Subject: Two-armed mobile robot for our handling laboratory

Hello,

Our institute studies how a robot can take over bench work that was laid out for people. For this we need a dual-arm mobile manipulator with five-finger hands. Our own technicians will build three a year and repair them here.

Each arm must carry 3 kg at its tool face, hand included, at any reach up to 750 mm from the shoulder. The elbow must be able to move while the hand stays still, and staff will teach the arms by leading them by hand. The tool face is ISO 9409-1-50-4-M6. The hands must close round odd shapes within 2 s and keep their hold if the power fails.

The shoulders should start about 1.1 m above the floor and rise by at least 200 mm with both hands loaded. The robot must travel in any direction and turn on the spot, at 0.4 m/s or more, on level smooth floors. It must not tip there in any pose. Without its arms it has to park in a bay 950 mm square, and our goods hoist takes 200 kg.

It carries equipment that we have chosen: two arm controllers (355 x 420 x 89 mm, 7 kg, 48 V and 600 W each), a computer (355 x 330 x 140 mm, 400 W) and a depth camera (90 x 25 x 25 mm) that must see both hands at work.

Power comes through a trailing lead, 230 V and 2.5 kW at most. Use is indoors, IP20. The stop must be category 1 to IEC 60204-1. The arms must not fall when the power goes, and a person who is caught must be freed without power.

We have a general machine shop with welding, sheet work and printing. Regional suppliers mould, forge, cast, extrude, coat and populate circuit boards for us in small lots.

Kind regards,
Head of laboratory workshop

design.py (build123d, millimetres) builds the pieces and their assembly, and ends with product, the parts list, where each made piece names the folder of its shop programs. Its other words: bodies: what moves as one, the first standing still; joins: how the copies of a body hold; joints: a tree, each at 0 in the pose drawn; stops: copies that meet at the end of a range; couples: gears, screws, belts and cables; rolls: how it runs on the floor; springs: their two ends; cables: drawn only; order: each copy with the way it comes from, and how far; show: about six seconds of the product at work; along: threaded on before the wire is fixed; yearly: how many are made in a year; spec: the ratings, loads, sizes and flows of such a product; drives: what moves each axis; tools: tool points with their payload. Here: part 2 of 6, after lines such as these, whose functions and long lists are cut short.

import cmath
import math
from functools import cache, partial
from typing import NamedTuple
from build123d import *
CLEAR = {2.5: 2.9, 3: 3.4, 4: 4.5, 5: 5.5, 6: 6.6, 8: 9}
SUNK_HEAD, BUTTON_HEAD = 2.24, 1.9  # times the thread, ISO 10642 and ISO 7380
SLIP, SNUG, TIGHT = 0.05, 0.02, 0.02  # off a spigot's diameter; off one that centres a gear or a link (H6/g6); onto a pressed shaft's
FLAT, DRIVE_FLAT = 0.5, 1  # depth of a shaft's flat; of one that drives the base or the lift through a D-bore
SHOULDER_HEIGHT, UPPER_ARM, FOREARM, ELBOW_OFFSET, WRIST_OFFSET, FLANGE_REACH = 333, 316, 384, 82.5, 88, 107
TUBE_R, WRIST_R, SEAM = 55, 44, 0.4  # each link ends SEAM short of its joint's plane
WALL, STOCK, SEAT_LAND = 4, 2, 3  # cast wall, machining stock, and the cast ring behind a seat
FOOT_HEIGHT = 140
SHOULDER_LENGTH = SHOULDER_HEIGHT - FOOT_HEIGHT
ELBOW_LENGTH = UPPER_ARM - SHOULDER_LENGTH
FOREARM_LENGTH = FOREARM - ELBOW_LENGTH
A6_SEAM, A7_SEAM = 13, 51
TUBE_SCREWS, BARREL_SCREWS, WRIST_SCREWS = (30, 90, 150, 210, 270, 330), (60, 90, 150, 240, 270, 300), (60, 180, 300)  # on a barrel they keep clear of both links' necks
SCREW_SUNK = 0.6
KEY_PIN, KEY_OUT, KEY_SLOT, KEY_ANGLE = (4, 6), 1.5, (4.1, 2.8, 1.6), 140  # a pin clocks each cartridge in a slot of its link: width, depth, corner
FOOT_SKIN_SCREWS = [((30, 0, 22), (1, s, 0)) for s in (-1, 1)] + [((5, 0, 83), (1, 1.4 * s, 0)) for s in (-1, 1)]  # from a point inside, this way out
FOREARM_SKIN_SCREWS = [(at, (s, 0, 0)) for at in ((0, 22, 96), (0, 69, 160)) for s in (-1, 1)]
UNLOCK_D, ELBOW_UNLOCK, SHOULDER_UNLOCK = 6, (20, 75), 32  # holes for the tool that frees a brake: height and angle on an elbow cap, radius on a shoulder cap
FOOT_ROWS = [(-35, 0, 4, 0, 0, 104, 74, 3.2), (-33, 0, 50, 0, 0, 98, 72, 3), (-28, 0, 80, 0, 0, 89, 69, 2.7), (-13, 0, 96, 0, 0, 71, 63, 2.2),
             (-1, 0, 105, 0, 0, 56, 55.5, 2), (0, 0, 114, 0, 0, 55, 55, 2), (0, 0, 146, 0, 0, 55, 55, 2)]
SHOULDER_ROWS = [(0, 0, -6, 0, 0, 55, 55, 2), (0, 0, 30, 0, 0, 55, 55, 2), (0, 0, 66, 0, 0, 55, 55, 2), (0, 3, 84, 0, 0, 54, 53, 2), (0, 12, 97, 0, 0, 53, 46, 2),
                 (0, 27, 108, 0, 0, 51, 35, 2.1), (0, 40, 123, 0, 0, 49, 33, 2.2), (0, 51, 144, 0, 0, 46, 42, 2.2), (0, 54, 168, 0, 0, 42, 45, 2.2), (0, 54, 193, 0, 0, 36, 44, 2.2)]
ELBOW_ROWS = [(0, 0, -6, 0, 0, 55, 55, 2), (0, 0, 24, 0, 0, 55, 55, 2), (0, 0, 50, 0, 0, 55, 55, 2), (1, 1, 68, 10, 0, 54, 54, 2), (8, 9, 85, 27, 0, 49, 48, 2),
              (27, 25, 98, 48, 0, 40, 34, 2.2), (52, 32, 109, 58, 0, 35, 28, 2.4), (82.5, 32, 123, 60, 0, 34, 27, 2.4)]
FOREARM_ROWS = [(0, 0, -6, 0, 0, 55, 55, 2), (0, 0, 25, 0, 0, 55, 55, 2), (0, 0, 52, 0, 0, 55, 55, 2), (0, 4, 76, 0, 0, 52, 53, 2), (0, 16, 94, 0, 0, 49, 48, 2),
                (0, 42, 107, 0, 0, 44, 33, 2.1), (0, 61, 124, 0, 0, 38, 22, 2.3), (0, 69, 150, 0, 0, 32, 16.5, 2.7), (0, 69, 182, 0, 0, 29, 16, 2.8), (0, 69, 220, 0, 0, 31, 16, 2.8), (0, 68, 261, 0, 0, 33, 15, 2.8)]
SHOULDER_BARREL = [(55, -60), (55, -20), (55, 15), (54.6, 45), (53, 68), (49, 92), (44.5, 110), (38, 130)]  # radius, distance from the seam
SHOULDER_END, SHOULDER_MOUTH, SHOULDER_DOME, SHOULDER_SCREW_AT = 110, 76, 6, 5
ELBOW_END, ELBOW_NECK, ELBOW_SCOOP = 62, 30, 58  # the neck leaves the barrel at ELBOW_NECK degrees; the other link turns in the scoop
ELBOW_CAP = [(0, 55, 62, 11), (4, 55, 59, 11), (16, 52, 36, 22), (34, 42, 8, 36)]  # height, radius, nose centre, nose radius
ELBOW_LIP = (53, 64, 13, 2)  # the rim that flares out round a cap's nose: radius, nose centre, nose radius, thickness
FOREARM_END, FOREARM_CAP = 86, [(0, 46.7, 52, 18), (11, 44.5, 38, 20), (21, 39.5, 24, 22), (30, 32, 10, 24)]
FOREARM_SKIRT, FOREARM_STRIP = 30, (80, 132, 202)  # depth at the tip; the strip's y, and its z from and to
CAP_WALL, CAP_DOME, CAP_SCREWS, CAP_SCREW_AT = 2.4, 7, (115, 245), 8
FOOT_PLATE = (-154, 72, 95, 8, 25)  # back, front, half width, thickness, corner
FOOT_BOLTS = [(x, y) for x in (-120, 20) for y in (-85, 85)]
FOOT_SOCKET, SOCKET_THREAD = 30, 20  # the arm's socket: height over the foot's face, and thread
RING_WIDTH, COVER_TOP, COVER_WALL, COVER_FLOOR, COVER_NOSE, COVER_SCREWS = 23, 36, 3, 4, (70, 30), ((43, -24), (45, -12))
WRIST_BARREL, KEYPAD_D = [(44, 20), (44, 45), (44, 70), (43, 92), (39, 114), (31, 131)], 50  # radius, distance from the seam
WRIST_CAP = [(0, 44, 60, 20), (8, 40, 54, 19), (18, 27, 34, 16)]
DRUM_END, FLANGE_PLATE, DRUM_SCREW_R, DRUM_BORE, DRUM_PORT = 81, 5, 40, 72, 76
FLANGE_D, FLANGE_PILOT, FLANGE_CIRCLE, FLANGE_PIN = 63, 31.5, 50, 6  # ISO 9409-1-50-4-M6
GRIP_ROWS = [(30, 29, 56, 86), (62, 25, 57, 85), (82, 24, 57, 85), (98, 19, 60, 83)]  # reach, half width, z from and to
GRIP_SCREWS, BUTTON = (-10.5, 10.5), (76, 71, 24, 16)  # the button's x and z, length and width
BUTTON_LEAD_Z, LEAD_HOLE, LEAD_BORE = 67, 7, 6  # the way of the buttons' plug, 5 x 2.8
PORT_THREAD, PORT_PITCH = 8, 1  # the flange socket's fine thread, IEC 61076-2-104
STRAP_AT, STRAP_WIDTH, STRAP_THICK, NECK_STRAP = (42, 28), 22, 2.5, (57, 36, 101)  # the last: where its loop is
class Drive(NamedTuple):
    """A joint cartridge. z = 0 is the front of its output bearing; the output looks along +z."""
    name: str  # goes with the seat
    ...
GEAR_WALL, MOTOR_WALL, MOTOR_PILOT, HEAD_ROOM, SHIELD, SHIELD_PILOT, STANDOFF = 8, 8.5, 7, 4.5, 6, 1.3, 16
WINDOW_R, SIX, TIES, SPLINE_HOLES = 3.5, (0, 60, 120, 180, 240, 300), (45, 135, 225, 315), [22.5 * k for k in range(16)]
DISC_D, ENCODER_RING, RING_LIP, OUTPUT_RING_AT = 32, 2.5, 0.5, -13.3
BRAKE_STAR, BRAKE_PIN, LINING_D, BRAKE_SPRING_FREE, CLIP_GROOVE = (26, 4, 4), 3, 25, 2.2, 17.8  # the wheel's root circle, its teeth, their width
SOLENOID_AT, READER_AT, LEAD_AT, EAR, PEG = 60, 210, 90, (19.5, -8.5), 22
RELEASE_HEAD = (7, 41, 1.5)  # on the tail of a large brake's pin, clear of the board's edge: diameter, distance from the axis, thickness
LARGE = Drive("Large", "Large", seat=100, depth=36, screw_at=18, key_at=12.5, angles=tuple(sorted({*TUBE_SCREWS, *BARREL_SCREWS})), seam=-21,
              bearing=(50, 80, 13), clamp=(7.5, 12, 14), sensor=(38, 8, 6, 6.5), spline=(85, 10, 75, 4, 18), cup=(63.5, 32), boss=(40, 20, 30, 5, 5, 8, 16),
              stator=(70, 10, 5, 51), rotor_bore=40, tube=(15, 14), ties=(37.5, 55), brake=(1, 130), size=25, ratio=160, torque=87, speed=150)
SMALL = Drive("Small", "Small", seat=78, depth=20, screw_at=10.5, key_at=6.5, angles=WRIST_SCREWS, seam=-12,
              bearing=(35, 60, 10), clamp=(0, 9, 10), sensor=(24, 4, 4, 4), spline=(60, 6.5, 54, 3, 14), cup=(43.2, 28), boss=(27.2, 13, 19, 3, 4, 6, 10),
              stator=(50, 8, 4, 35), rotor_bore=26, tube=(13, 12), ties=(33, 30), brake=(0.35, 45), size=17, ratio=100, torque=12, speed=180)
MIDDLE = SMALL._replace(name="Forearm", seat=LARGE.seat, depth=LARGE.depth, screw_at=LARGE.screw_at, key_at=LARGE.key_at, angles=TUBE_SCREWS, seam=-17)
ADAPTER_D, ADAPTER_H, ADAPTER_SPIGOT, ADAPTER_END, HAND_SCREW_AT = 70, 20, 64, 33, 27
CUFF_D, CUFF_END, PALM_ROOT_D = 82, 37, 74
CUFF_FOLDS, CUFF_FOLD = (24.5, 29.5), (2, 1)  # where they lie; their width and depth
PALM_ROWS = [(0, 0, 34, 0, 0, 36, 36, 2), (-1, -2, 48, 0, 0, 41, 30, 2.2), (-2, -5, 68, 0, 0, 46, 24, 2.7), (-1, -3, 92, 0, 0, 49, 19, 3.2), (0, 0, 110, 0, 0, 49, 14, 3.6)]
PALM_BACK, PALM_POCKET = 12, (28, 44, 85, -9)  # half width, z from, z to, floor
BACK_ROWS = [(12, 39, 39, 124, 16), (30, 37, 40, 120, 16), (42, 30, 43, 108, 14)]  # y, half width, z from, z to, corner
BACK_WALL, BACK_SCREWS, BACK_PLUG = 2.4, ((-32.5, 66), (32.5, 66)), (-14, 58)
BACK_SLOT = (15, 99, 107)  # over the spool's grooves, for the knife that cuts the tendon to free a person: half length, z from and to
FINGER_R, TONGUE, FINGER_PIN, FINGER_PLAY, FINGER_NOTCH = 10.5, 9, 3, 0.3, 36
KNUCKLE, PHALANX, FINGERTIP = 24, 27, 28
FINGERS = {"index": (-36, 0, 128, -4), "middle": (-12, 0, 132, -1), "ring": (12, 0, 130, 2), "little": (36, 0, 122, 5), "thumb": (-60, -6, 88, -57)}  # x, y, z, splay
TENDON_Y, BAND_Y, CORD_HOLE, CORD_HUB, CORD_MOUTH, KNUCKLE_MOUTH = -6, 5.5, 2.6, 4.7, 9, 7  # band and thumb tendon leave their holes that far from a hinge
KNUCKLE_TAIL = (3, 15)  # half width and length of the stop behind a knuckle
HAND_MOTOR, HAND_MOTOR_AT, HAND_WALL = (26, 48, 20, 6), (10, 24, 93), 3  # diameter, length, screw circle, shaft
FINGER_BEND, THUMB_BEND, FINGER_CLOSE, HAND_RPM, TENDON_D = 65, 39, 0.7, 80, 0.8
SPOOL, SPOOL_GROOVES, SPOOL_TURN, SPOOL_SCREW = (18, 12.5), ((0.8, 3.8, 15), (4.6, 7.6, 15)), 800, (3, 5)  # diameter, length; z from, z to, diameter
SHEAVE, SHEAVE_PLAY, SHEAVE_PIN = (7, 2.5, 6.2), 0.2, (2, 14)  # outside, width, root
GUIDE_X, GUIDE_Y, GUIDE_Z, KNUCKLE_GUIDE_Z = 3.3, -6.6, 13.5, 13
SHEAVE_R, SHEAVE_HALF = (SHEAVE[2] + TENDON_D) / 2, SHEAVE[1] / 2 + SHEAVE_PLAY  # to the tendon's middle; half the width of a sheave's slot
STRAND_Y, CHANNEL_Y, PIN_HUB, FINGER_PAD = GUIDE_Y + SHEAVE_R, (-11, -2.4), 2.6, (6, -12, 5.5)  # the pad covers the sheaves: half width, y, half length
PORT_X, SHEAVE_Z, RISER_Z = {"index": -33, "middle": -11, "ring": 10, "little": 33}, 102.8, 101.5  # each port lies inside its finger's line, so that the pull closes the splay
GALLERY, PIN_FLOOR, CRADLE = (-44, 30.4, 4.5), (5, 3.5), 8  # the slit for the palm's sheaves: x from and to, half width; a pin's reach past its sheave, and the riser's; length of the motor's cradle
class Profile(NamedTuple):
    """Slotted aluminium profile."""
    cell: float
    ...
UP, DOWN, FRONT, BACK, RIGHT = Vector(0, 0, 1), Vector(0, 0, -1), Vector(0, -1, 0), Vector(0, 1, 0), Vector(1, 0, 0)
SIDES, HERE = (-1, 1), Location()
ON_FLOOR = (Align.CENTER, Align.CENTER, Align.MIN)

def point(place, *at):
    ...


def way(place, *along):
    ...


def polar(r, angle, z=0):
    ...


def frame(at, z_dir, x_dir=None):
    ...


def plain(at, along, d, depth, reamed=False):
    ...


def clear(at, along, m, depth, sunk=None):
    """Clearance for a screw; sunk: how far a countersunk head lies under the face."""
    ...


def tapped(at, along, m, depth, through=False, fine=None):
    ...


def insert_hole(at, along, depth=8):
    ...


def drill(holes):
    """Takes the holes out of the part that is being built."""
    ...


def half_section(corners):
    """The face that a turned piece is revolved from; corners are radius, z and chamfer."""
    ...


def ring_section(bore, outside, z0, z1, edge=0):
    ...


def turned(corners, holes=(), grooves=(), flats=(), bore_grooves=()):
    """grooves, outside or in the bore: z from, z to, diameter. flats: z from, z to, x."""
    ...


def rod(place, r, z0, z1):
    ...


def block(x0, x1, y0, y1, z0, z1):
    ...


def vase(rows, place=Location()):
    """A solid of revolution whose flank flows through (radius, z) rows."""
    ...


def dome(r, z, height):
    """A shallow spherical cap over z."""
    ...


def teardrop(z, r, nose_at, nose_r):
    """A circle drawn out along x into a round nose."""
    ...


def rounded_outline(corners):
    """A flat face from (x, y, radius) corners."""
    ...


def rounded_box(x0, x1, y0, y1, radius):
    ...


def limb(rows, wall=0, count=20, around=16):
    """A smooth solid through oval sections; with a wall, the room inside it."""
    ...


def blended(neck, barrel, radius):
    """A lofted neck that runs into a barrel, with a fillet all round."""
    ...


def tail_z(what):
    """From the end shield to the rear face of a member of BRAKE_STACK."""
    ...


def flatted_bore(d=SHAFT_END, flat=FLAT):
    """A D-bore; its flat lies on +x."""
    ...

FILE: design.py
def make_stator(d):
    outside, stack, winding, bore = d.stator
    with BuildPart() as stator:
        revolve(half_section(ring_section(bore, outside, d.stack_z - stack, d.stack_z)), Axis.Z)
        revolve(half_section(ring_section(bore + 2.6, outside - 4, d.stack_z - stack - winding, d.stack_z + winding, 1.2)), Axis.Z)
        with Locations((0, 0, d.stack_z - stack / 2)), PolarLocations(bore / 2, 18):
            Box(2, 1.2, stack, mode=Mode.SUBTRACT)  # slot mouths
    return stator.part


def make_rotor(d):
    r, stack = d.stator[3] / 2 - 0.6, d.stator[1]
    with BuildPart() as rotor:
        revolve(half_section(ring_section(d.rotor_bore, 2 * r, d.stack_z - stack - 2, d.stack_z + 2)), Axis.Z)
        with Locations((0, 0, d.stack_z - stack / 2)), PolarLocations(r, 20):
            Box(4, 0.5, stack + 4, mode=Mode.SUBTRACT)  # between the magnets
    return rotor.part


def make_lip_seal(bore, outside, width):
    return turned([(bore / 2, width), (bore / 2 + 1.5, 1.2), (outside / 2 - 0.8, 1.2), (outside / 2 - 0.8, width), (outside / 2, width), (outside / 2, 0), (bore / 2 + 1, 0), (bore / 2, width - 1)])


def make_o_ring(bore, cord):
    with BuildPart() as ring:
        Torus((bore + cord) / 2, cord / 2)
    return ring.part


def make_motor_encoder_ring():
    with BuildPart() as ring:
        revolve(half_section([(0, 0), (DISC_D / 2, 0, 0.3), (DISC_D / 2, ENCODER_RING, 0.3), (0, ENCODER_RING)]), Axis.Z)
        extrude(flatted_bore(), ENCODER_RING, dir=UP, mode=Mode.SUBTRACT)
    return ring.part


def make_output_encoder_ring(d):
    """Its lip stops on the cable tube's end."""
    seat, bore = d.tube[0] / 2, d.tube[1] / 2
    return turned([(bore, 0, 0.3), (DISC_D / 2, 0, 0.3), (DISC_D / 2, ENCODER_RING, 0.3), (seat, ENCODER_RING, 0.3), (seat, RING_LIP), (bore, RING_LIP)])


PIN_Z = (tail_z("lining") + tail_z("wheel")) / 2


def make_shield_unit(pin, release=False):
    """The brake solenoid, its pin drawn back, or the encoders' reader: it hangs under z = 0 by one peg and one screw.
    release: the pin runs through and ends in a head; a tool hooked behind that head draws it out of the wheel without power."""
    start, axis, (head, reach, thick) = DISC_D / 2 + (2.5 if pin else 0.5), frame((0, 0, PIN_Z), RIGHT), RELEASE_HEAD
    with BuildPart() as unit:
        add(block(start, 32 if pin else 26, -5, 5, 0, OUTPUT_RING_AT))
        add([block(EAR[0] - 1, EAR[0] + 3, 0, EAR[1], 0, -2), rod(Pos(*EAR), 3.2, -2, 0), rod(Pos(PEG, 0), 1, -1, 2)])
        if pin:
            add(rod(axis, BRAKE_PIN / 2, DISC_D / 2 + 0.5, reach if release else start + 1))
        if release:
            add(rod(axis, head / 2, reach, reach + thick))
        drill([clear((*EAR, 0), DOWN, 3, 3)])
    return unit.part


def make_standoff():
    with BuildPart() as standoff:
        with BuildSketch():
            RegularPolygon(2.75, 6, major_radius=False)
        extrude(amount=-STANDOFF)
        add(rod(Location(), 1.5, 0, 4))
        add(rod(Location(), 1.5, -STANDOFF, -3), mode=Mode.SUBTRACT)
    return standoff.part


def make_gauge_board(d):
    """Flexible board with the strain gauges' bridge and amplifier, on the torque ring's web."""
    with BuildPart() as film:
        revolve(half_section(ring_section(d.tube[0] + 3, d.sensor[0] + 1, d.front, d.front + 0.4)), Axis.Z)
        with Locations((0, 0, d.front + 0.2)), PolarLocations(d.sensor[0] / 2 + 4, len(SIX), start_angle=30):
            Box(10, d.sensor[1] - 0.5, 0.4)
    return film.part


# ================================================================ cast links
# A link's tube starts on z = 0 and its barrel on y = 0, or on y = A6_SEAM in the forearm. An end is a frame whose z points into the link and whose x points to the neck.
TUBE_END = Location()
FOOT_END = Pos(0, 0, FOOT_HEIGHT) * Rot(180, 0, 0)
SHOULDER_BARREL_END = frame((0, 0, SHOULDER_LENGTH), (0, 1, 0), (0, 0, -1))
ELBOW_BARREL_END = frame((ELBOW_OFFSET, 0, ELBOW_LENGTH), (0, 1, 0), (-math.cos(math.radians(ELBOW_NECK)), 0, -math.sin(math.radians(ELBOW_NECK))))
FOREARM_BARREL_END = frame((0, A6_SEAM, FOREARM_LENGTH), (0, 1, 0), (0, 0, -1))
A6_RING_END = Pos(0, 0, -A6_SEAM) * Rot(0, 0, -30)
A7_RING_END = frame((WRIST_OFFSET, -A7_SEAM, 0), (0, 1, 0), (-1, 0, 0))


class Seat(NamedTuple):
    """A faced and bored end of a casting; without a drive it is only faced, and bored to mouth if that is given."""
    end: Location
    face_r: float
    drive: Drive = None
    angles: tuple = ()
    skin_r: float = TUBE_R
    mouth: float = 0

    face = property(lambda s: SEAM if s.drive else 0)
    bore = property(lambda s: s.drive.seat if s.drive else s.mouth)
    depth = property(lambda s: s.drive.depth if s.drive else 8)


class Casting(NamedTuple):
    """The outer body with its stock, the room that the core leaves, and what is machined."""
    body: Solid
    room: Solid
    seats: list
    holes: list


def cap_end(end, at):
    return end * Pos(0, 0, at) * Rot(180, 0, 0)


def seat_screws(seat):
    return [clear(polar(seat.skin_r, a, seat.drive.screw_at), -polar(1, a), 4, seat.skin_r - seat.bore / 2 + 0.5, SCREW_SUNK).seen_from(seat.end) for a in seat.angles]


def skin_screws(body, rays):
    """Screws that lie sunk in a link's skin, square to it. The shells that they join are cast in one."""
    holes = []
    for inside, out in rays:
        at, normal = max(body.find_intersection_points(Axis(inside, out)), key=lambda hit: hit[0].dot(Vector(out)))
        holes.append(tapped(at, -normal, 3, WALL, True)._replace(sink=SUNK_HEAD * 3 + 0.4))
    return holes


def release_spot(r):
    """On the pin of a large brake, r from its axis, seen from the end of the link that holds the cartridge."""
    return polar(r, -SOLENOID_AT, LARGE.seam - LARGE.rear_z - PIN_Z)


def unlock_hole(body, end):
    """Square to a link's skin, where that is nearest to the head of the brake's pin."""
    head = point(end, release_spot(RELEASE_HEAD[1]))
    mouth = body.shell().closest_points(Vertex(*head))[0]
    return plain(mouth, (head - mouth).normalized(), UNLOCK_D, WALL + 2)


def key_slot(seat):
    """Its outline on the seam, and its depth."""
    (width, depth, corner), r = KEY_SLOT, seat.bore / 2
    return seat.end * Rot(0, 0, KEY_ANGLE) * rounded_box(r - 3, r + depth, -width / 2, width / 2, corner), seat.drive.key_at + 2.5


def key_room(seat):
    outline, depth = key_slot(seat)
    return Solid.extrude(outline, way(seat.end, UP) * depth)


def cap_screws(end, r, at=CAP_SCREW_AT, wall=WALL, sunk=SCREW_SUNK):
    return [clear(polar(r, a, at), -polar(1, a), 3, wall + 1, sunk).seen_from(end) for a in CAP_SCREWS]


def cast_round(body, room, seats, holes=(), prints=30):
    """Trims a link's body to the stock on its faces, and narrows its room to the stock in its seats."""
    for seat in seats:
        body = body.cut(rod(seat.end, seat.face_r + 1, -120, seat.face - STOCK))
        room = room.cut(rod(seat.end, seat.face_r + 1 + WALL, -120, seat.face + (WALL if seat.drive else 0)))
    for seat in (s for s in seats if s.bore):
        r, land = seat.bore / 2 - STOCK, seat.depth + SEAT_LAND * bool(seat.drive) - 4 * (not seat.drive)
        room = room.cut(seat.end * Solid.revolve(half_section([(0, -1), (seat.skin_r + 0.5, -1), (seat.skin_r + 0.5, land + 4), (r, land), (0, land)]), 360, Axis.Z))
        room = room.fuse(rod(seat.end, r - 0.01, -prints, land + 8))
    return Casting(body, room, seats, [h for s in seats if s.drive for h in seat_screws(s)] + list(holes))


def machined(casting):
    with BuildPart() as link:
        add(casting.body)
        add(casting.room, mode=Mode.SUBTRACT)
        for seat in casting.seats:
            add(rod(seat.end, seat.face_r, seat.face - STOCK - 1, seat.face), mode=Mode.SUBTRACT)
            if seat.bore:
                r = seat.bore / 2
                add(seat.end * Solid.revolve(half_section([(0, seat.face - 1), (r + 1.5, seat.face - 1), (r, seat.face + 0.5), (r, seat.depth), (0, seat.depth)]), 360, Axis.Z), mode=Mode.SUBTRACT)
        add([key_room(seat) for seat in casting.seats if seat.drive], mode=Mode.SUBTRACT)
        drill(casting.holes)
    return link.part


FOOT_SEATS = [Seat(FOOT_END, TUBE_R + 3, LARGE, TUBE_SCREWS), Seat(Location(), 190)]
FOOT_SOCKET_FACE = frame((-142, 0, FOOT_SOCKET), (-1, 0, 0), (0, 1, 0))


@cache
def foot_casting():
    back, front, half, thick, corner = FOOT_PLATE
    plate = Solid.extrude(Pos(0, 0, -STOCK) * rounded_box(back, front, -half, half, corner), (0, 0, thick + STOCK))
    body = limb(FOOT_ROWS, count=24).fuse(plate, rod(FOOT_SOCKET_FACE, 19, -16, 0))
    mouth = Solid.extrude(Pos(0, 0, -30) * rounded_box(-115, 48, -55, 55, 40), (0, 0, 45))
    cast = cast_round(body, limb(FOOT_ROWS, WALL, 24).cut(block(-200, 200, -200, 200, 0, thick)), FOOT_SEATS[:1])
    holes = [*(clear((x, y, thick), DOWN, 8, thick + 1) for x, y in FOOT_BOLTS), tapped((0, 0, 0), DOWN, SOCKET_THREAD, 14, True).seen_from(FOOT_SOCKET_FACE), unlock_hole(body, FOOT_END)]
    return Casting(cast.body, cast.room.fuse(mouth), FOOT_SEATS, cast.holes + holes + skin_screws(body, FOOT_SKIN_SCREWS))


def make_arm_foot():
    return machined(foot_casting())


SHOULDER_SEATS = [Seat(TUBE_END, TUBE_R + 3, LARGE, TUBE_SCREWS), Seat(SHOULDER_BARREL_END, TUBE_R + 12, LARGE, BARREL_SCREWS),
                  Seat(cap_end(SHOULDER_BARREL_END, SHOULDER_END), TUBE_R, skin_r=46, mouth=SHOULDER_MOUTH)]
SHOULDER_CAP_SCREWS = cap_screws(SHOULDER_SEATS[2].end, SHOULDER_SEATS[2].skin_r + 0.8, SHOULDER_SCREW_AT, 2 * WALL + 1, 1.5)


@cache
def shoulder_casting():
    body = blended(limb(SHOULDER_ROWS), vase(SHOULDER_BARREL, SHOULDER_BARREL_END), 14)
    room = blended(limb(SHOULDER_ROWS, WALL), vase([(r - WALL, z) for r, z in SHOULDER_BARREL], SHOULDER_BARREL_END), 10)
    return cast_round(body, room, SHOULDER_SEATS, [*SHOULDER_CAP_SCREWS, unlock_hole(body, TUBE_END)])


def make_shoulder_link():
    """Links 1 and 2. The hole in its tube reaches the brake of A3; in link 1 it is plugged."""
    return machined(shoulder_casting())


ELBOW_SEATS = [Seat(TUBE_END, TUBE_R + 3, LARGE, TUBE_SCREWS), Seat(ELBOW_BARREL_END, ELBOW_SCOOP - 1, LARGE, BARREL_SCREWS), Seat(cap_end(ELBOW_BARREL_END, ELBOW_END), TUBE_R + 10)]


@cache
def elbow_casting():
    body = blended(limb(ELBOW_ROWS), rod(ELBOW_BARREL_END, TUBE_R, -90, 120), 6)
    room = limb(ELBOW_ROWS, WALL).fuse(rod(ELBOW_BARREL_END, TUBE_R - WALL, -90, 120))
    cast = cast_round(body, room, ELBOW_SEATS, cap_screws(ELBOW_SEATS[2].end, TUBE_R))
    return cast._replace(room=cast.room.fuse(rod(ELBOW_SEATS[2].end, TUBE_R - WALL - 0.2, -30, 3)))


def make_elbow_link():
    """Links 3 and 4."""
    return machined(elbow_casting())


FOREARM_SEATS = [Seat(TUBE_END, TUBE_R + 3, MIDDLE, TUBE_SCREWS), Seat(FOREARM_BARREL_END, WRIST_R + 3, SMALL, WRIST_SCREWS, WRIST_R),
                 Seat(cap_end(FOREARM_BARREL_END, FOREARM_END - A6_SEAM), WRIST_R + 18)]


@cache
def forearm_casting():
    body = blended(limb(FOREARM_ROWS, count=24), rod(FOREARM_BARREL_END, WRIST_R, -40, 130), 12)
    room = blended(limb(FOREARM_ROWS, WALL, 24), rod(FOREARM_BARREL_END, WRIST_R - WALL, -40, 130), 5)
    cast = cast_round(body, room, FOREARM_SEATS, [tapped(polar(WRIST_R, a, CAP_SCREW_AT), -polar(1, a), 3, WALL, True).seen_from(FOREARM_SEATS[2].end) for a in CAP_SCREWS])
    return cast._replace(room=cast.room.fuse(rod(FOREARM_SEATS[2].end, WRIST_R - WALL - 0.2, -30, 3)), holes=cast.holes + skin_screws(body, FOREARM_SKIN_SCREWS))


def make_forearm():
    """Link 5."""
    return machined(forearm_casting())


BRACKET_SEATS = [Seat(A6_RING_END, WRIST_R + 2, SMALL, WRIST_SCREWS, WRIST_R), Seat(A7_RING_END, WRIST_R + 2, SMALL, WRIST_SCREWS, WRIST_R)]


@cache
def bracket_casting():
    low, top = -A6_SEAM + SEAM, RING_WIDTH - A6_SEAM
    bridge = rounded_outline([(0, 0, 0), (16, -38, 0), (34, -34, 6), (44, -A7_SEAM + SEAM, 0), (50, -A7_SEAM + SEAM, 0), (50, 6, 0)])
    body = rod(A6_RING_END, WRIST_R, SEAM - STOCK, RING_WIDTH).fuse(Solid.extrude(Pos(0, 0, low) * bridge, (0, 0, top - low)), rod(A7_RING_END, WRIST_R, SEAM - STOCK, RING_WIDTH))
    room = [rod(s.end, SMALL.seat / 2 - STOCK, -25, RING_WIDTH + 25) for s in BRACKET_SEATS]
    return Casting(body, Compound(room), BRACKET_SEATS, [*(h for s in BRACKET_SEATS for h in seat_screws(s)), *(tapped((x, y, top), DOWN, 3, 8) for x, y in COVER_SCREWS)])


def make_wrist_bracket():
    """Link 6: two rings, square to each other."""
    return machined(bracket_casting())


# ================================================================ caps, covers and flange
def cap_shell(rows, wall):
    """A grey cap: drawn out toward the link's neck, hollow, and open under its white insert."""
    with BuildPart() as cap:
        loft([teardrop(*row) for row in rows])
        top, r = rows[-1][:2]
        room = [(0, -1), (rows[0][1] - wall, -1), *((radius - wall - 0.5, z) for z, radius, *_ in rows[1:-1]), (r - wall, top - wall), (r - 10, top - wall), (r - 10, top + 1), (0, top + 1)]
        revolve(half_section(room), Axis.Z, mode=Mode.SUBTRACT)
    return cap.part


def cap_lugs(r, at=CAP_SCREW_AT, root=((-0.3, 0.2), (1.5, 0.2), (-0.5, 6), (-6.3, 2))):
    """Two lugs that reach into a barrel of that bore; root: where they join the cap, from the bore."""
    lug = half_section([(r - 6.3, -at - 5, 1), (r - 0.3, -at - 5, 0.8), *((r + out, z) for out, z in root)])
    return [Solid.revolve(Rot(0, 0, a - 16) * lug, 32, Axis.Z) for a in CAP_SCREWS]


def cap_lug_holes(r, at=CAP_SCREW_AT):
    return [insert_hole(polar(r - 0.45, a, -at), -polar(1, a)) for a in CAP_SCREWS]


def make_shoulder_cap(unlock):
    """unlock: with the hole that leads past the board's edge to the pin of A2's brake, behind its head."""
    r, mouth = SHOULDER_BARREL[-2][0], SHOULDER_MOUTH / 2
    at, pin = polar(SHOULDER_UNLOCK, -SOLENOID_AT, SHOULDER_DOME), release_spot(RELEASE_HEAD[1] - UNLOCK_D / 2) + DOWN * SHOULDER_END
    with BuildPart() as cap:
        add([rod(Location(), r, 0, 1.5), dome(r, 1.5, SHOULDER_DOME)])
        add([rod(Location(), mouth - 2, -1, 1), dome(mouth - 2, 1, SHOULDER_DOME - 2)], mode=Mode.SUBTRACT)
        add(cap_lugs(mouth, SHOULDER_SCREW_AT, ((-0.3, 1.2), (-6.3, 2.6))))
        drill([*cap_lug_holes(mouth, SHOULDER_SCREW_AT), *[plain(at, (pin - at).normalized(), UNLOCK_D, SHOULDER_DOME + 1)] * unlock])
    return cap.part


def make_elbow_cap(unlock):
    """Both caps of an elbow have the same two recesses. unlock: one of them is open, and aims at the head of the pin of A4's brake."""
    shell, (height, angle) = cap_shell(ELBOW_CAP, WALL), ELBOW_UNLOCK
    mouths = [max(shell.find_intersection_points(Axis(UP * height, polar(1, a))), key=lambda hit: hit[0].dot(polar(1, a))) for a in (-angle, angle)]
    at, head = mouths[0][0], release_spot(RELEASE_HEAD[1]) + DOWN * ELBOW_END
    with BuildPart() as cap:
        extrude(teardrop(0, *ELBOW_LIP[:3]), ELBOW_LIP[3], dir=UP)
        add(rod(Location(), ELBOW_LIP[0] - 1, 0, ELBOW_LIP[3]), mode=Mode.SUBTRACT)
        add([shell, *cap_lugs(TUBE_R - WALL - 0.2)])
        drill([*cap_lug_holes(TUBE_R - WALL - 0.2), *(plain(spot, -out, UNLOCK_D, 1.5)._replace(flat=True) for spot, out in mouths[unlock:])])
        if unlock:
            add(rod(frame(at, head - at), UNLOCK_D / 2, -UNLOCK_D, (head - at).length - 4), mode=Mode.SUBTRACT)
    return cap.part


def make_blanking_plug():
    """Soft, and pushed in flush."""
    return turned([(0, -WALL), (UNLOCK_D / 2, -WALL, 0.6), (UNLOCK_D / 2, 0, 0.3), (0, 0)])


def make_cap_insert(rows):
    r = rows[-1][1] - 5
    with BuildPart() as insert:
        add([dome(r, 0, CAP_DOME), rod(Location(), r - 5.2, -1.5, 0)])
        add([rod(Location(), r - 7, -2, 0), dome(r - 7, 0, CAP_DOME - 2.4)], mode=Mode.SUBTRACT)
    return insert.part


FOREARM_CAP_END = FOREARM_BARREL_END * Pos(0, 0, FOREARM_END - A6_SEAM)


def forearm_cap_holes():
    return [clear(polar(FOREARM_CAP[0][1], a, -CAP_SCREW_AT), -polar(1, a), 3, 4, 0.2) for a in CAP_SCREWS]


def make_forearm_cap():
    """Closes the wrist barrel, with a skirt round its tip and a strip that runs down the forearm."""
    shell, r, (y, z0, z1) = cap_shell(FOREARM_CAP, CAP_WALL + 0.6), FOREARM_CAP[0][1], FOREARM_STRIP
    strip = limb(FOREARM_ROWS, -CAP_WALL, 24).intersect(block(-60, 60, y, 120, z0, z1)).solid().cut(limb(FOREARM_ROWS, -0.4, 24))
    slant = Face(Wire.make_polygon([(-r - 1, -60, 1), (-r - 1, -60, -FOREARM_SKIRT), (-12, -60, -FOREARM_SKIRT + 6), (14, -60, -2), (14, -60, 1)]))
    skirt = Solid.revolve(half_section(ring_section(2 * WRIST_R + 0.6, 2 * r - 0.2, -FOREARM_SKIRT, 0.5)), 360, Axis.Z).intersect(Solid.extrude(slant, (0, 120, 0)))
    with BuildPart() as cap:
        add([shell, skirt.solid(), FOREARM_CAP_END.inverse() * strip.solid()])
        drill(forearm_cap_holes())
    return cap.part


def wrist_cover_holes():
    return [clear(polar(WRIST_R, a, COVER_TOP - CAP_SCREW_AT), -polar(1, a), 3, COVER_WALL + 1, 0.3) for a in CAP_SCREWS]

def make_wrist_cover():
    """Closes link 6: it slides over the last cartridge and onto the bracket's upper ring. Between its two barrels it has a roof, and a floor that is screwed to the bracket."""
    low, end, (nose_at, nose_r) = RING_WIDTH - A6_SEAM, WRIST_BARREL[-1][1], COVER_NOSE
    floor = low + COVER_FLOOR
    room = vase([(r - COVER_WALL, z) for r, z in WRIST_BARREL[:-1]] + [(WRIST_BARREL[-1][0] - COVER_WALL + 1.5, end - COVER_WALL)], A7_RING_END)
    with BuildPart() as cover:
        extrude(teardrop(low, WRIST_R, nose_at, nose_r), COVER_TOP - low, dir=UP)
        add(vase(WRIST_BARREL, A7_RING_END))
        extrude(teardrop(floor, WRIST_R - COVER_WALL, nose_at - 6, nose_r - COVER_WALL), COVER_TOP - COVER_WALL - floor, dir=UP, mode=Mode.SUBTRACT)
        add(rod(Location(), WRIST_R - COVER_WALL, low, COVER_TOP), mode=Mode.SUBTRACT)
        add([room, rod(A7_RING_END, WRIST_R + 0.3, -10, RING_WIDTH + 0.3), rod(A7_RING_END, KEYPAD_D / 2 - 8, end - 8, end + 1)], mode=Mode.SUBTRACT)
        add([block(30, 52, -40, 6.4, -A6_SEAM - 0.4, low), rod(Location(), WRIST_R + 0.4, -A6_SEAM - 0.4, low)], mode=Mode.SUBTRACT)
        drill([*wrist_cover_holes(), *(clear((x, y, floor), DOWN, 3, COVER_FLOOR + 1) for x, y in COVER_SCREWS)])
        add([rod(Pos(x, y), 3.2, floor, COVER_TOP + 10) for x, y in COVER_SCREWS], mode=Mode.SUBTRACT)
    return cover.part


def make_wrist_cap():
    shell = cap_shell(WRIST_CAP, COVER_WALL)
    with BuildPart() as cap:
        add([shell, *cap_lugs(WRIST_R - COVER_WALL)])
        add(rod(Pos(0, 0, -COVER_TOP) * A7_RING_END, WRIST_R + 0.3, -10, 100), mode=Mode.SUBTRACT)
        drill(cap_lug_holes(WRIST_R - COVER_WALL))
    return cap.part


def make_wrist_insert():
    _, r, nose_at, nose_r = WRIST_CAP[-1]
    with BuildPart() as insert:
        loft([teardrop(0, r - 3, nose_at, nose_r - 3), teardrop(2.5, r - 7, nose_at, nose_r - 7)])
        add(rod(Location(), r - 10.2, -1.5, 0))
    return insert.part


def make_keypad():
    with BuildPart() as keypad:
        revolve(half_section([(0, -6), (KEYPAD_D / 2 - 8.2, -6), (KEYPAD_D / 2 - 8.2, 0), (KEYPAD_D / 2, 0), (KEYPAD_D / 2, 3, 2), (0, 3)]), Axis.Z)
        with Locations((0, 0, 3)), PolarLocations(14, 4):
            Cylinder(5, 2)
    return keypad.part


DRUM_SEAT = Seat(Pos(0, 0, A7_SEAM), WRIST_R, SMALL, WRIST_SCREWS, WRIST_R)


def drum_section():
    floor = A7_SEAM + SMALL.depth
    return [(SMALL.seat / 2, A7_SEAM + SEAM, 0.5), (WRIST_R, A7_SEAM + SEAM, 0.3), (WRIST_R, DRUM_END, 0.3), (DRUM_BORE / 2, DRUM_END, 0.3), (DRUM_BORE / 2, floor), (SMALL.seat / 2, floor)]


def drum_holes():
    wall = WRIST_R - DRUM_BORE / 2
    return [*seat_screws(DRUM_SEAT), *(tapped(polar(DRUM_SCREW_R, a + 30, DRUM_END), DOWN, 3, 6.5) for a in SIX),
            *(tapped(polar(WRIST_R, a, DRUM_PORT), -polar(1, a), 4, wall, True) for a in GRIP_SCREWS),
            tapped(polar(WRIST_R, 180, DRUM_PORT), RIGHT, PORT_THREAD, wall, True, PORT_PITCH), plain(polar(WRIST_R, 0, DRUM_PORT), -RIGHT, LEAD_HOLE, wall + 1)]


def make_flange_drum():
    """Link 7."""
    with BuildPart() as drum:
        revolve(half_section(drum_section()), Axis.Z)
        add(key_room(DRUM_SEAT), mode=Mode.SUBTRACT)
        drill(drum_holes())
    return drum.part


def tool_flange_section():
    plate, pilot = DRUM_END + FLANGE_PLATE, (DRUM_BORE - SLIP) / 2
    return [(FLANGE_PILOT / 2, DRUM_END - 1.5, 0.3), (pilot, DRUM_END - 1.5, 0.3), (pilot, DRUM_END), (WRIST_R, DRUM_END, 0.3), (WRIST_R, plate, 1), (FLANGE_D / 2, plate),
            (FLANGE_D / 2, FLANGE_REACH, 0.5), (FLANGE_PILOT / 2, FLANGE_REACH, 0.5)]


def tool_flange_holes():
    return [*(clear(polar(DRUM_SCREW_R, a + 30, DRUM_END + FLANGE_PLATE), DOWN, 3, FLANGE_PLATE + 2, 0) for a in SIX),
            *(tapped(polar(FLANGE_CIRCLE / 2, a, FLANGE_REACH), DOWN, 6, 11) for a in (45, 135, 225, 315)), plain(polar(FLANGE_CIRCLE / 2, 0, FLANGE_REACH), DOWN, FLANGE_PIN, 7, True)]


def make_tool_flange():
    """ISO 9409-1-50-4-M6."""
    return turned(tool_flange_section(), tool_flange_holes())


def make_flange_socket():
    with BuildPart() as socket:
        revolve(half_section([(0, -8), (PORT_THREAD / 2, -8, 0.6), (PORT_THREAD / 2, 0), (5, 0), (5, 6), (5.5, 6), (5.5, 17, 2), (0, 17)]), Axis.Z)
    return socket.part


def make_lead_sleeve():
    """Guards the buttons' leads in the drum's wall."""
    r, wall = LEAD_HOLE / 2, WRIST_R - DRUM_BORE / 2
    return turned([(LEAD_BORE / 2, 0), (r, 0), (r, wall), (r + 0.8, wall), (r + 0.8, wall + 0.8), (LEAD_BORE / 2, wall + 0.8)])


def button_face(side, depth):
    x, z, *_ = BUTTON
    return Plane((x, side * (GRIP_ROWS[2][1] + depth), z), x_dir=(1, 0, 0), z_dir=(0, side, 0)).location


LEAD_WAY = (Vector(BUTTON[0], 0, BUTTON_LEAD_Z), Vector(WRIST_R, 0, DRUM_PORT))


def make_guiding_grip():
    with BuildPart() as grip:
        loft([Plane.YZ.offset(x) * rounded_box(-half, half, z0, z1, 6) for x, half, z0, z1 in GRIP_ROWS])
        fillet(grip.faces().sort_by(Axis.X)[-1].edges(), 4)
        add(rod(Location(), WRIST_R, 40, 100), mode=Mode.SUBTRACT)
        for side in (-1, 1):
            extrude(button_face(side, -2) * rounded_box(-BUTTON[2] / 2 - 0.2, BUTTON[2] / 2 + 0.2, -BUTTON[3] / 2 - 0.2, BUTTON[3] / 2 + 0.2, 5), 6, mode=Mode.SUBTRACT)
        for angle in GRIP_SCREWS:
            along = frame((0, 0, DRUM_PORT), polar(1, angle))
            add([rod(along, CLEAR[4] / 2, 40, 60), rod(along, 3.8, WRIST_R + 9, 110)], mode=Mode.SUBTRACT)
        add([rod(frame(LEAD_WAY[0], BACK), 3, -GRIP_ROWS[2][1], GRIP_ROWS[2][1]), rod(frame(LEAD_WAY[0], LEAD_WAY[1] - LEAD_WAY[0]), LEAD_BORE / 2 + 0.2, 0, WRIST_R),
             rod(frame(LEAD_WAY[1], RIGHT), LEAD_HOLE / 2 + 1, -1, 1.2)], mode=Mode.SUBTRACT)
    return grip.part


def make_guiding_button():
    with BuildPart() as button:
        extrude(rounded_box(-BUTTON[2] / 2, BUTTON[2] / 2, -BUTTON[3] / 2, BUTTON[3] / 2, 4.8), 4)
        fillet(button.faces().sort_by(Axis.Z)[-1].edges(), 1.2)
    return button.part


def make_strap():
    """Hook-and-loop strap round a tube, with the loop that holds the hand's cable."""
    with BuildPart() as strap:
        revolve(half_section(ring_section(2 * TUBE_R + 0.3, 2 * (TUBE_R + STRAP_THICK), 0, STRAP_WIDTH, 0.6)), Axis.Z)
        add(rod(Pos(TUBE_R + 6, 0), 5.5, 0, STRAP_WIDTH))
        add(rod(Pos(TUBE_R + 6, 0), 3.3, 0, STRAP_WIDTH), mode=Mode.SUBTRACT)
    return strap.part


def make_neck_strap():
    """A narrower strap, where it lies round the shoulder's neck."""
    x, y, z = NECK_STRAP
    band = limb(SHOULDER_ROWS, -STRAP_THICK).intersect(block(-70, 70, -70, 110, z, z + STRAP_WIDTH - 8)).solid()
    with BuildPart() as strap:
        add([band, rod(Pos(x, y), 6.5, z, z + STRAP_WIDTH - 8)])
        add([limb(SHOULDER_ROWS, -0.3), rod(Pos(x, y), 3.3, z, z + STRAP_WIDTH)], mode=Mode.SUBTRACT)
    return strap.part


def make_arm_socket():
    """Panel socket, M20 x 1.5."""
    return turned([(0, -10), (SOCKET_THREAD / 2, -10, 0.8), (SOCKET_THREAD / 2, 0), (15, 0), (15, 4), (12, 4), (12, 14), (9, 14), (9, 4), (0, 4)])


def make_arm_plug():
    """Round power and data plug with an elbow; the cable leaves along x."""
    with BuildPart() as plug:
        revolve(half_section([(0, 4), (9, 4, 0.5), (9, 14), (12, 14), (12, 42, 4), (0, 42)]), Axis.Z)
        revolve(frame((0, 0, 28), (1, 0, 0)) * half_section([(0, 0), (10, 0), (10, 70), (13, 70, 1), (13, 96, 1), (11, 96), (11, 124, 2), (0, 124)]), Axis((0, 0, 28), (1, 0, 0)))
    return plug.part


# ================================================================ hand
def adapter_section():
    pilot = (FLANGE_PILOT - SLIP) / 2
    return [(11, -4, 0.3), (pilot, -4, 0.5), (pilot, 0), (ADAPTER_D / 2, 0, 1), (ADAPTER_D / 2, ADAPTER_H, 0.5), (ADAPTER_SPIGOT / 2, ADAPTER_H), (ADAPTER_SPIGOT / 2, ADAPTER_END, 0.5), (11, ADAPTER_END, 0.3)]


ADAPTER_BOLTS, ADAPTER_FLOOR, HAND_SCREWS = [polar(FLANGE_CIRCLE / 2, a) for a in (45, 135, 225, 315)], 11, (0, 90, 180, 270)


def adapter_holes():
    return [*(tapped(polar(ADAPTER_SPIGOT / 2, a, HAND_SCREW_AT), -polar(1, a), 4, 9) for a in HAND_SCREWS), plain(polar(FLANGE_CIRCLE / 2, 0), UP, FLANGE_PIN + 0.05, 6),
            *(h for at in ADAPTER_BOLTS for h in (clear(at, UP, 6, ADAPTER_FLOOR + 1), plain(at + UP * ADAPTER_END, DOWN, 11, ADAPTER_END - ADAPTER_FLOOR)._replace(flat=True)))]


def make_hand_adapter():
    return turned(adapter_section(), adapter_holes())


def cuff_holes():
    return [clear(polar(CUFF_D / 2, a, HAND_SCREW_AT), -polar(1, a), 4, 9.2, 0.3) for a in HAND_SCREWS]


def make_wrist_cuff():
    r, (width, depth) = CUFF_D / 2, CUFF_FOLD
    folds = [corner for z in CUFF_FOLDS for corner in ((r, z - width / 2), (r - depth, z), (r, z + width / 2))]
    return turned([(PALM_ROOT_D / 2 + 0.2, ADAPTER_H, 0.4), (r, ADAPTER_H, 1.5), *folds, (r, CUFF_END - 4), (r - 1, CUFF_END - 3), (r - 1, CUFF_END, 1),
                   (PALM_ROOT_D / 2 + 0.8, CUFF_END), (PALM_ROOT_D / 2 + 0.2, CUFF_END - 3)], cuff_holes())


def notch_cut(both):
    """What a finger's shaft loses at a hinge about x, so that it can bend toward -y, or both ways; the shaft lies on +z."""
    rise, reach = math.tan(math.radians(FINGER_NOTCH)), 2 * FINGER_R
    corners = [(-reach, reach * rise), (0, 0), (reach, reach * (rise if both else 0.1)), (reach, -reach), (-reach, -reach)]
    return Solid.extrude(Face(Wire.make_polygon([(-reach, y, z) for y, z in corners])), (2 * reach, 0, 0))


def ball(r):
    return Rot(0, 90, 0) * Solid.make_sphere(r)


def tongued(shaft, hinge, mouth=CORD_MOUTH, both=False, band=BACK):
    """Gives a shaft its root: a round tongue between the cheeks of the piece before, grooved down to a hub on the band's side, or without a side all round. A knuckle's has a tail."""
    slab, across = hinge * block(-TONGUE / 2, TONGUE / 2, -20, 20, -20, 20), hinge * Rot(0, 90, 0)
    tongue = [(hinge * ball(FINGER_R)).intersect(slab).solid(), *[hinge * block(-TONGUE / 2, TONGUE / 2, -KNUCKLE_TAIL[0], KNUCKLE_TAIL[0], -KNUCKLE_TAIL[1], 0)] * both]
    span = (band.Y * KNUCKLE_TAIL[0] * both, band.Y * 20) if band else (-20, 20)
    groove = (hinge * block(-CORD_HOLE / 2, CORD_HOLE / 2, *span, -20, mouth)).cut(rod(across, CORD_HUB, -CORD_HOLE, CORD_HOLE))
    return shaft.cut(hinge * notch_cut(both)).cut((hinge * ball(FINGER_R + FINGER_PLAY)).cut(slab)).fuse(*tongue).cut(groove)


def tail_pocket(hinge, swing):
    """The room in the palm in which a knuckle's tail swings, and stops."""
    half, reach = KNUCKLE_TAIL[0] + FINGER_PLAY, math.hypot(*KNUCKLE_TAIL) + 2 * FINGER_PLAY
    low, high = sorted((0, swing))
    rim = [point(Rot(low + (high - low) * k / 6, 0, 0), 0, half * (k / 3 - 1), -reach) for k in range(7)]
    corners = [point(Rot(low, 0, 0), 0, -half, 0), *rim, point(Rot(high, 0, 0), 0, half, 0)]
    return hinge * Pos(-TONGUE / 2 - FINGER_PLAY, 0, 0) * Solid.extrude(Face(Wire.make_polygon(corners)), (TONGUE + 2 * FINGER_PLAY, 0, 0))


def fork_slot(hinge):
    return rod(hinge * Rot(0, 90, 0), FINGER_R + FINGER_PLAY, -TONGUE / 2 - FINGER_PLAY, TONGUE / 2 + FINGER_PLAY)


def finger_pad(z):
    half, y, length = FINGER_PAD
    pad = block(-half, half, y, 0, z - length, z + length)
    return pad.fillet(1.5, pad.edges())


def forked(hinge, length, both=False, pad=None):
    """A shaft that ends in a ball, slotted for the next tongue."""
    shaft = rod(hinge, FINGER_R - 0.3, -length, 0)
    shaft = shaft.fuse(pad) if pad else shaft
    return shaft.cut(hinge * Rot(0, 180, 0) * notch_cut(both)).fuse(hinge * ball(FINGER_R)).cut(fork_slot(hinge))


def pin_hole(hinge, tight):
    return plain((-FINGER_R - 0.5, 0, 0), (1, 0, 0), FINGER_PIN + (-0.05 if tight else FINGER_PLAY), 2 * FINGER_R + 1).seen_from(hinge)


KNUCKLE_ROOT = Rot(0, 0, 90)  # square to the finger's other hinges
KNUCKLE_HOLES = [pin_hole(KNUCKLE_ROOT, False), pin_hole(Pos(0, 0, KNUCKLE), True)]
PHALANX_HOLES = [pin_hole(Location(), False), pin_hole(Pos(0, 0, PHALANX), True)]
FINGERTIP_HOLES = [pin_hole(Location(), False), plain((0, FINGER_R, FINGERTIP - CORD_MOUTH - 1), FRONT, 4, FINGER_R - BAND_Y + 2)]  # the last takes the band's knot


def cord_lines(length, side=0):
    """Where the thumb's tendon and the elastic band enter and leave a segment. In a knuckle they cross over from its sides; the tendon pulls it toward side."""
    return [(Vector(-side * y, 0, KNUCKLE_MOUTH) if side else Vector(0, y, CORD_MOUTH), Vector(0, y, length - CORD_MOUTH)) for y in (TENDON_Y, BAND_Y)]


def guide_pin(z):
    """The middle of a segment's sheave pin; its z runs across the finger."""
    return frame((0, GUIDE_Y, z), RIGHT)


def guide_room(z, lanes, end, hub=True):
    """The tendon's way along the palm's side of a segment: open at the root, then a channel for each sheave, and the hole for their pin."""
    half, (roof, floor) = GUIDE_X + SHEAVE_HALF, CHANNEL_Y
    root = block(-half, half, -20, floor, -20, z - SHEAVE[0] / 2 - 0.7)
    return [root.cut(rod(frame((0, 0, 0), RIGHT), PIN_HUB, -half, half)) if hub else root, *(block(x - SHEAVE_HALF, x + SHEAVE_HALF, roof, floor, CORD_HUB, end) for x in lanes),
            rod(guide_pin(z), (SHEAVE_PIN[0] - 0.05) / 2, -FINGER_R, FINGER_R)]


def finger_segment(body, cords, holes, room=()):
    with BuildPart() as segment:
        add(body)
        add([*room, *(rod(frame(a, b - a), CORD_HOLE / 2 - 0.1, -1.5, (b - a).length + 2) for a, b in cords)], mode=Mode.SUBTRACT)
        drill(holes)
    return segment.part


def make_thumb_knuckle(side):
    return finger_segment(tongued(forked(Pos(0, 0, KNUCKLE), KNUCKLE + 1), KNUCKLE_ROOT, KNUCKLE_MOUTH, True, None), cord_lines(KNUCKLE, side), KNUCKLE_HOLES)


def make_knuckle(side):
    body = tongued(forked(Pos(0, 0, KNUCKLE), KNUCKLE + 1, pad=finger_pad(KNUCKLE_GUIDE_Z)), KNUCKLE_ROOT, KNUCKLE_MOUTH, True, BACK * side)
    return finger_segment(body, cord_lines(KNUCKLE, side)[1:], KNUCKLE_HOLES, guide_room(KNUCKLE_GUIDE_Z, (-GUIDE_X, GUIDE_X), KNUCKLE, False))


def make_phalanx():
    body = tongued(forked(Pos(0, 0, PHALANX), PHALANX + 1, pad=finger_pad(GUIDE_Z)), Location())
    return finger_segment(body, cord_lines(PHALANX)[1:], PHALANX_HOLES, guide_room(GUIDE_Z, (-GUIDE_X, GUIDE_X), PHALANX))


def make_fingertip():
    r = FINGER_R - 0.3
    with BuildPart() as tip:
        with Locations((0, 0, -1)):
            Cylinder(r, FINGERTIP + 1, align=ON_FLOOR)
        fillet(tip.edges().sort_by(Axis.Z)[-1], r - 1)
        add(finger_pad(GUIDE_Z))
    return finger_segment(tongued(tip.solid(), Location()), cord_lines(FINGERTIP - 2)[1:], FINGERTIP_HOLES, guide_room(GUIDE_Z, (0,), GUIDE_Z + SHEAVE_R + TENDON_D))


def finger_root(finger, hand):
    """A knuckle's place on the palm; hand is 1 for the left and -1 for the right."""
    x, y, z, splay = FINGERS[finger]
    return Pos(x * hand, y, z) * Rot(0, splay * hand, 0) * Rot(0, 0, 90 * hand * (finger == "thumb"))


def root_swing(finger, hand):
    """The thumb swings across the palm, and the fingers close their splay."""
    return -hand * (FINGER_BEND if finger == "thumb" else round(FINGERS[finger][3] * FINGER_CLOSE, 1))


def root_side(finger, hand):
    return 1 if root_swing(finger, hand) > 0 else -1


def root_mouths(finger, hand):
    """Where the thumb's tendon and a finger's band leave the palm at its root."""
    return [point(finger_root(finger, hand), -root_side(finger, hand) * y, 0, -CORD_MOUTH) for y in (TENDON_Y, BAND_Y)]


def band_port(finger, hand):
    """The hole in the palm for a finger's band, from its start to its mouth at the hinge. The band is knotted behind it."""
    mouth = root_mouths(finger, hand)[1]
    return Vector((1 - PALM_POCKET[0]) * hand, -2, 68) if finger == "thumb" else mouth + Vector(0, PALM_BACK + 1, -PALM_BACK), mouth


def port(finger, hand, strand=0):
    """Where a finger's strands leave the palm's sheaves; strand -1 lies toward the thumb."""
    return Vector((PORT_X[finger] + strand * GUIDE_X) * hand, STRAND_Y, SHEAVE_Z)


def spool_place(hand):
    x, y, z = HAND_MOTOR_AT
    return Pos(x * hand, y, z + HAND_WALL + 3)


def spool_tangent(hand, groove, toward):
    """Where the tendon leaves a groove for that point; both ends are wound the same way."""
    (low, high, d), centre = SPOOL_GROOVES[groove], spool_place(hand).position
    r, (x, y, _) = (d + TENDON_D) / 2, toward - centre
    return centre + polar(r, math.degrees(math.atan2(y, x) + hand * math.acos(r / math.hypot(x, y))), (low + high) / 2)


def thumb_ports(hand):
    """The holes from the spool to the thumb, and from the first sheave to it."""
    mouth = root_mouths("thumb", hand)[0]
    return (spool_tangent(hand, 0, mouth), mouth), (port("index", hand, -1) + DOWN * 2, mouth)


def riser(hand):
    """The sheave that turns the little finger's last strand toward the spool: x points there, and z along its pin, out of the palm."""
    strand = Vector(port("little", hand, 1).X, STRAND_Y, RISER_Z)
    x, y, _ = spool_tangent(hand, 1, strand) - strand
    toward = Vector(x, y).normalized()
    return frame(strand + toward * SHEAVE_R, toward.cross(UP) * hand, toward)


def palm_sheaves(hand):
    """The middles of those that lie in the gallery, in the tendon's order from the thumb on."""
    return [frame(port(finger, hand, s) + RIGHT * s * hand * SHEAVE_R, BACK) for finger in PORT_X for s in SIDES][:-1]


def palm_pins(hand):
    """Their inner ends; z points to where they are pressed in from."""
    return [*(place * Pos(0, 0, -PIN_FLOOR[0]) for place in palm_sheaves(hand)), riser(hand) * Pos(0, 0, -PIN_FLOOR[1])]


def make_sheave():
    r, half, root, bore = SHEAVE[0] / 2, SHEAVE[1] / 2, SHEAVE[2] / 2, (SHEAVE_PIN[0] + SNUG) / 2
    return turned([(bore, -half), (r, -half), (r, 0.3 - half), (root, -TENDON_D / 2), (root, TENDON_D / 2), (r, half - 0.3), (r, half), (bore, half)])


def hand_motor_screws(hand):
    x, y, z = HAND_MOTOR_AT
    return [clear((x * hand + side * HAND_MOTOR[2] / 2, y, z + HAND_WALL), DOWN, 2.5, HAND_WALL + 1) for side in (-1, 1)]


HAND_BOARD_SCREWS = ((-18, 52), (18, 52))


def palm_holes(hand):
    return [*(pin_hole(finger_root(f, hand) * KNUCKLE_ROOT, True) for f in FINGERS),
            *(insert_hole((x, PALM_BACK, z), FRONT) for x, z in BACK_SCREWS),
            *(insert_hole((x, PALM_POCKET[3], z), FRONT, 6) for x, z in HAND_BOARD_SCREWS)]


@cache
def palm_blank():
    """The left palm."""
    (half, start, end, floor), (x, y, z) = PALM_POCKET, HAND_MOTOR_AT
    with BuildPart() as palm:
        add([limb(PALM_ROWS, count=10), rod(Location(), PALM_ROOT_D / 2, ADAPTER_H, CUFF_END)])
        add(rod(finger_root("thumb", 1) * KNUCKLE_ROOT * Rot(0, 90, 0), FINGER_R + 4, -34, 34), mode=Mode.SUBTRACT)
        add([forked(finger_root(f, 1) * KNUCKLE_ROOT, 32, True) for f in FINGERS])
        add([rod(Location(), ADAPTER_SPIGOT / 2 + 0.1, 0, ADAPTER_END + 0.5), block(-60, 60, PALM_BACK, 60, CUFF_END + 1, 140)], mode=Mode.SUBTRACT)
        extrude(Plane.XZ.offset(-floor) * rounded_box(-half, half, start, end, 5), 30, dir=(0, 1, 0), mode=Mode.SUBTRACT)
        # The motor's bulkhead stands above the pocket and cradles the gearhead
        r, (left, right, reach) = HAND_MOTOR[0] / 2 + 0.2, GALLERY
        add(block(x - r - 4, x + r + 4, floor, y + 7, z - CRADLE, z + HAND_WALL))
        add([rod(Pos(x, y), 3.6, z - 1, z + 5), block(x - 3.6, x + 3.6, y, y + 10, z - 1, z + 5)], mode=Mode.SUBTRACT)
        add([rod(Pos(x, y), r, z - CRADLE - 1, z), block(x - r, x + r, y, y + 10, z - CRADLE - 1, z)], mode=Mode.SUBTRACT)
        # The sheaves are pushed from the pocket into the gallery, whose floor and roof both hold their pins
        slit = (STRAND_Y - SHEAVE_HALF, STRAND_Y + SHEAVE_HALF)
        add([block(-half, half, *slit, end - 6, SHEAVE_Z), block(left, right, *slit, SHEAVE_Z - reach, SHEAVE_Z + reach)], mode=Mode.SUBTRACT)
        add(riser(1) * block(-reach, 2 * PALM_BACK, -reach, reach, -SHEAVE_HALF, SHEAVE_HALF), mode=Mode.SUBTRACT)
        for pin in palm_pins(1):
            add([rod(pin, (SHEAVE_PIN[0] - 0.05) / 2, -0.3, SHEAVE_PIN[1]), rod(pin, SHEAVE_PIN[0] - 0.25, SHEAVE_PIN[1], 2 * SHEAVE_PIN[1])], mode=Mode.SUBTRACT)
        for f in PORT_X:
            start, way_out = port(f, 1), Vector(FINGERS[f][0], STRAND_Y, FINGERS[f][2]) - port(f, 1)
            add(frame(start, way_out, BACK) * block(-SHEAVE_HALF, SHEAVE_HALF, -GUIDE_X - 1, GUIDE_X + 1, 0, way_out.length), mode=Mode.SUBTRACT)
        add([tail_pocket(finger_root(f, 1) * KNUCKLE_ROOT, root_swing(f, 1)) for f in FINGERS], mode=Mode.SUBTRACT)
        for a, b in (*thumb_ports(1), *(band_port(f, 1) for f in FINGERS)):
            add(rod(frame(a, b - a), CORD_HOLE / 2, -2, (b - a).length + 2), mode=Mode.SUBTRACT)
        drill([*palm_holes(1), *hand_motor_screws(1), *(h._replace(sink=0) for h in cuff_holes())])
    return palm.part


def make_palm(hand):
    blank = palm_blank() if hand > 0 else mirror(palm_blank(), about=Plane.YZ)
    with BuildPart() as palm:
        add(blank)
    return palm.part


def make_hand_cover():
    def skin(inset):
        rows = [(y - inset * (1 if k else 0.1), half - inset, z0 + inset, z1 - inset, r - inset) for k, (y, half, z0, z1, r) in enumerate(BACK_ROWS)]
        return [Plane.XZ.offset(-y) * rounded_box(-half, half, z0, z1, r) for y, half, z0, z1, r in rows]

    outside, inside = skin(0), skin(BACK_WALL)
    with BuildPart() as cover:
        loft(outside)
        loft(inside, mode=Mode.SUBTRACT)
        for x, z in BACK_SCREWS:
            boss = frame((x, PALM_BACK, z), (0, 1, 0))
            add(rod(boss, 5, 0, 18))
            add([rod(boss, CLEAR[3] / 2, -1, 5), rod(boss, 3.1, 4, 40)], mode=Mode.SUBTRACT)
        add(block(BACK_PLUG[0] - 8, BACK_PLUG[0] + 8, 35, 50, BACK_PLUG[1] - 4, BACK_PLUG[1] + 4), mode=Mode.SUBTRACT)
        add(block(-BACK_SLOT[0], BACK_SLOT[0], 35, 50, *BACK_SLOT[1:]), mode=Mode.SUBTRACT)
    return cover.part


def make_hand_plug():
    """Four-pole terminal plug in its panel header, on y = 0."""
    with BuildPart() as plug:
        add([block(-7.9, 7.9, -4, 0, -3.9, 3.9), block(-10, 10, 0, 9, -6, 6)])
        add([rod(frame((x, 7, 0), (0, 1, 0)), 1.4, 0, 3) for x in (-6, -2, 2, 6)], mode=Mode.SUBTRACT)
    return plug.part


def make_hand_board():
    with BuildPart() as board:
        add([block(-23, 23, 0, 1.6, 48, 84), block(-8, 8, 1.6, 4, 60, 76), block(-20, -12, 1.6, 8, 62, 80)])
        drill([clear((x, 1.6, z), (0, -1, 0), 3, 2) for x, z in HAND_BOARD_SCREWS])
    return board.part


def make_gearmotor(sizes, thread, count):
    """A round gearmotor behind z = 0, with tapped holes in its face."""
    d, length, _, shaft = sizes
    gear = 0.42 * length
    return turned([(shaft / 2 + 0.03, 0), (d / 2, 0, 0.5), (d / 2, -gear), (d / 2 - 0.6, -gear), (d / 2 - 0.6, -length, 1), (0, -length), (0, -2 * shaft - 0.2), (shaft / 2 + 2, -2 * shaft - 0.2),
                   (shaft / 2 + 2, -shaft + 0.2), (shaft / 2 + 0.03, -shaft + 0.2)], gearmotor_holes(sizes, thread, count))


def gearmotor_holes(sizes, thread, count):
    return [tapped(polar(sizes[2] / 2, (k + 0.5 * (count > 2)) * 360 / count), DOWN, thread, 2.2 * thread) for k in range(count)]


def make_motor_shaft(shaft, reach, flat=FLAT):
    """Its flat looks along x."""
    section = [(0, -2 * shaft), (shaft / 2 + 1.9, -2 * shaft), (shaft / 2 + 1.9, -shaft), (shaft / 2, -shaft), (shaft / 2, reach, 0.3), (0, reach)]
    return turned(section, flats=[(4, reach, shaft / 2 - flat)])


def spool_section():
    return ring_section(HAND_MOTOR[3], SPOOL[0], 0, SPOOL[1])


SPOOL_HOLES = [tapped((0, SPOOL[0] / 2, (SPOOL[1] + SPOOL_GROOVES[1][1]) / 2), FRONT, SPOOL_SCREW[0], (SPOOL[0] - HAND_MOTOR[3]) / 2, True),
               plain((-SPOOL_GROOVES[1][2] / 2, 0, SPOOL[1]), DOWN, 2, SPOOL[1] - 2)]  # set screw; the tendons are knotted behind the other hole


def make_tendon_spool():
    return turned(spool_section(), SPOOL_HOLES, SPOOL_GROOVES)


def make_set_screw(m, length):
    with BuildPart() as screw:
        revolve(half_section([(0, -length), (m / 2, -length, 0.15 * m), (m / 2, 0, 0.08 * m), (0, 0)]), Axis.Z)
        with BuildSketch():
            RegularPolygon(m / 4, 6, major_radius=False)
        extrude(amount=-0.4 * m, mode=Mode.SUBTRACT)
    return screw.part


# ================================================================ profiles and plates
class Rail(NamedTuple):
    """A sawn length of profile along z, cells wide along x."""
    profile: Profile
    cells: int
    length: float
    tapped_ends: tuple = ()
    cross_holes: tuple = ()  # z, angle of the side that takes the head, thread

    cores = property(lambda r: [(k - (r.cells - 1) / 2) * r.profile.cell for k in range(r.cells)])
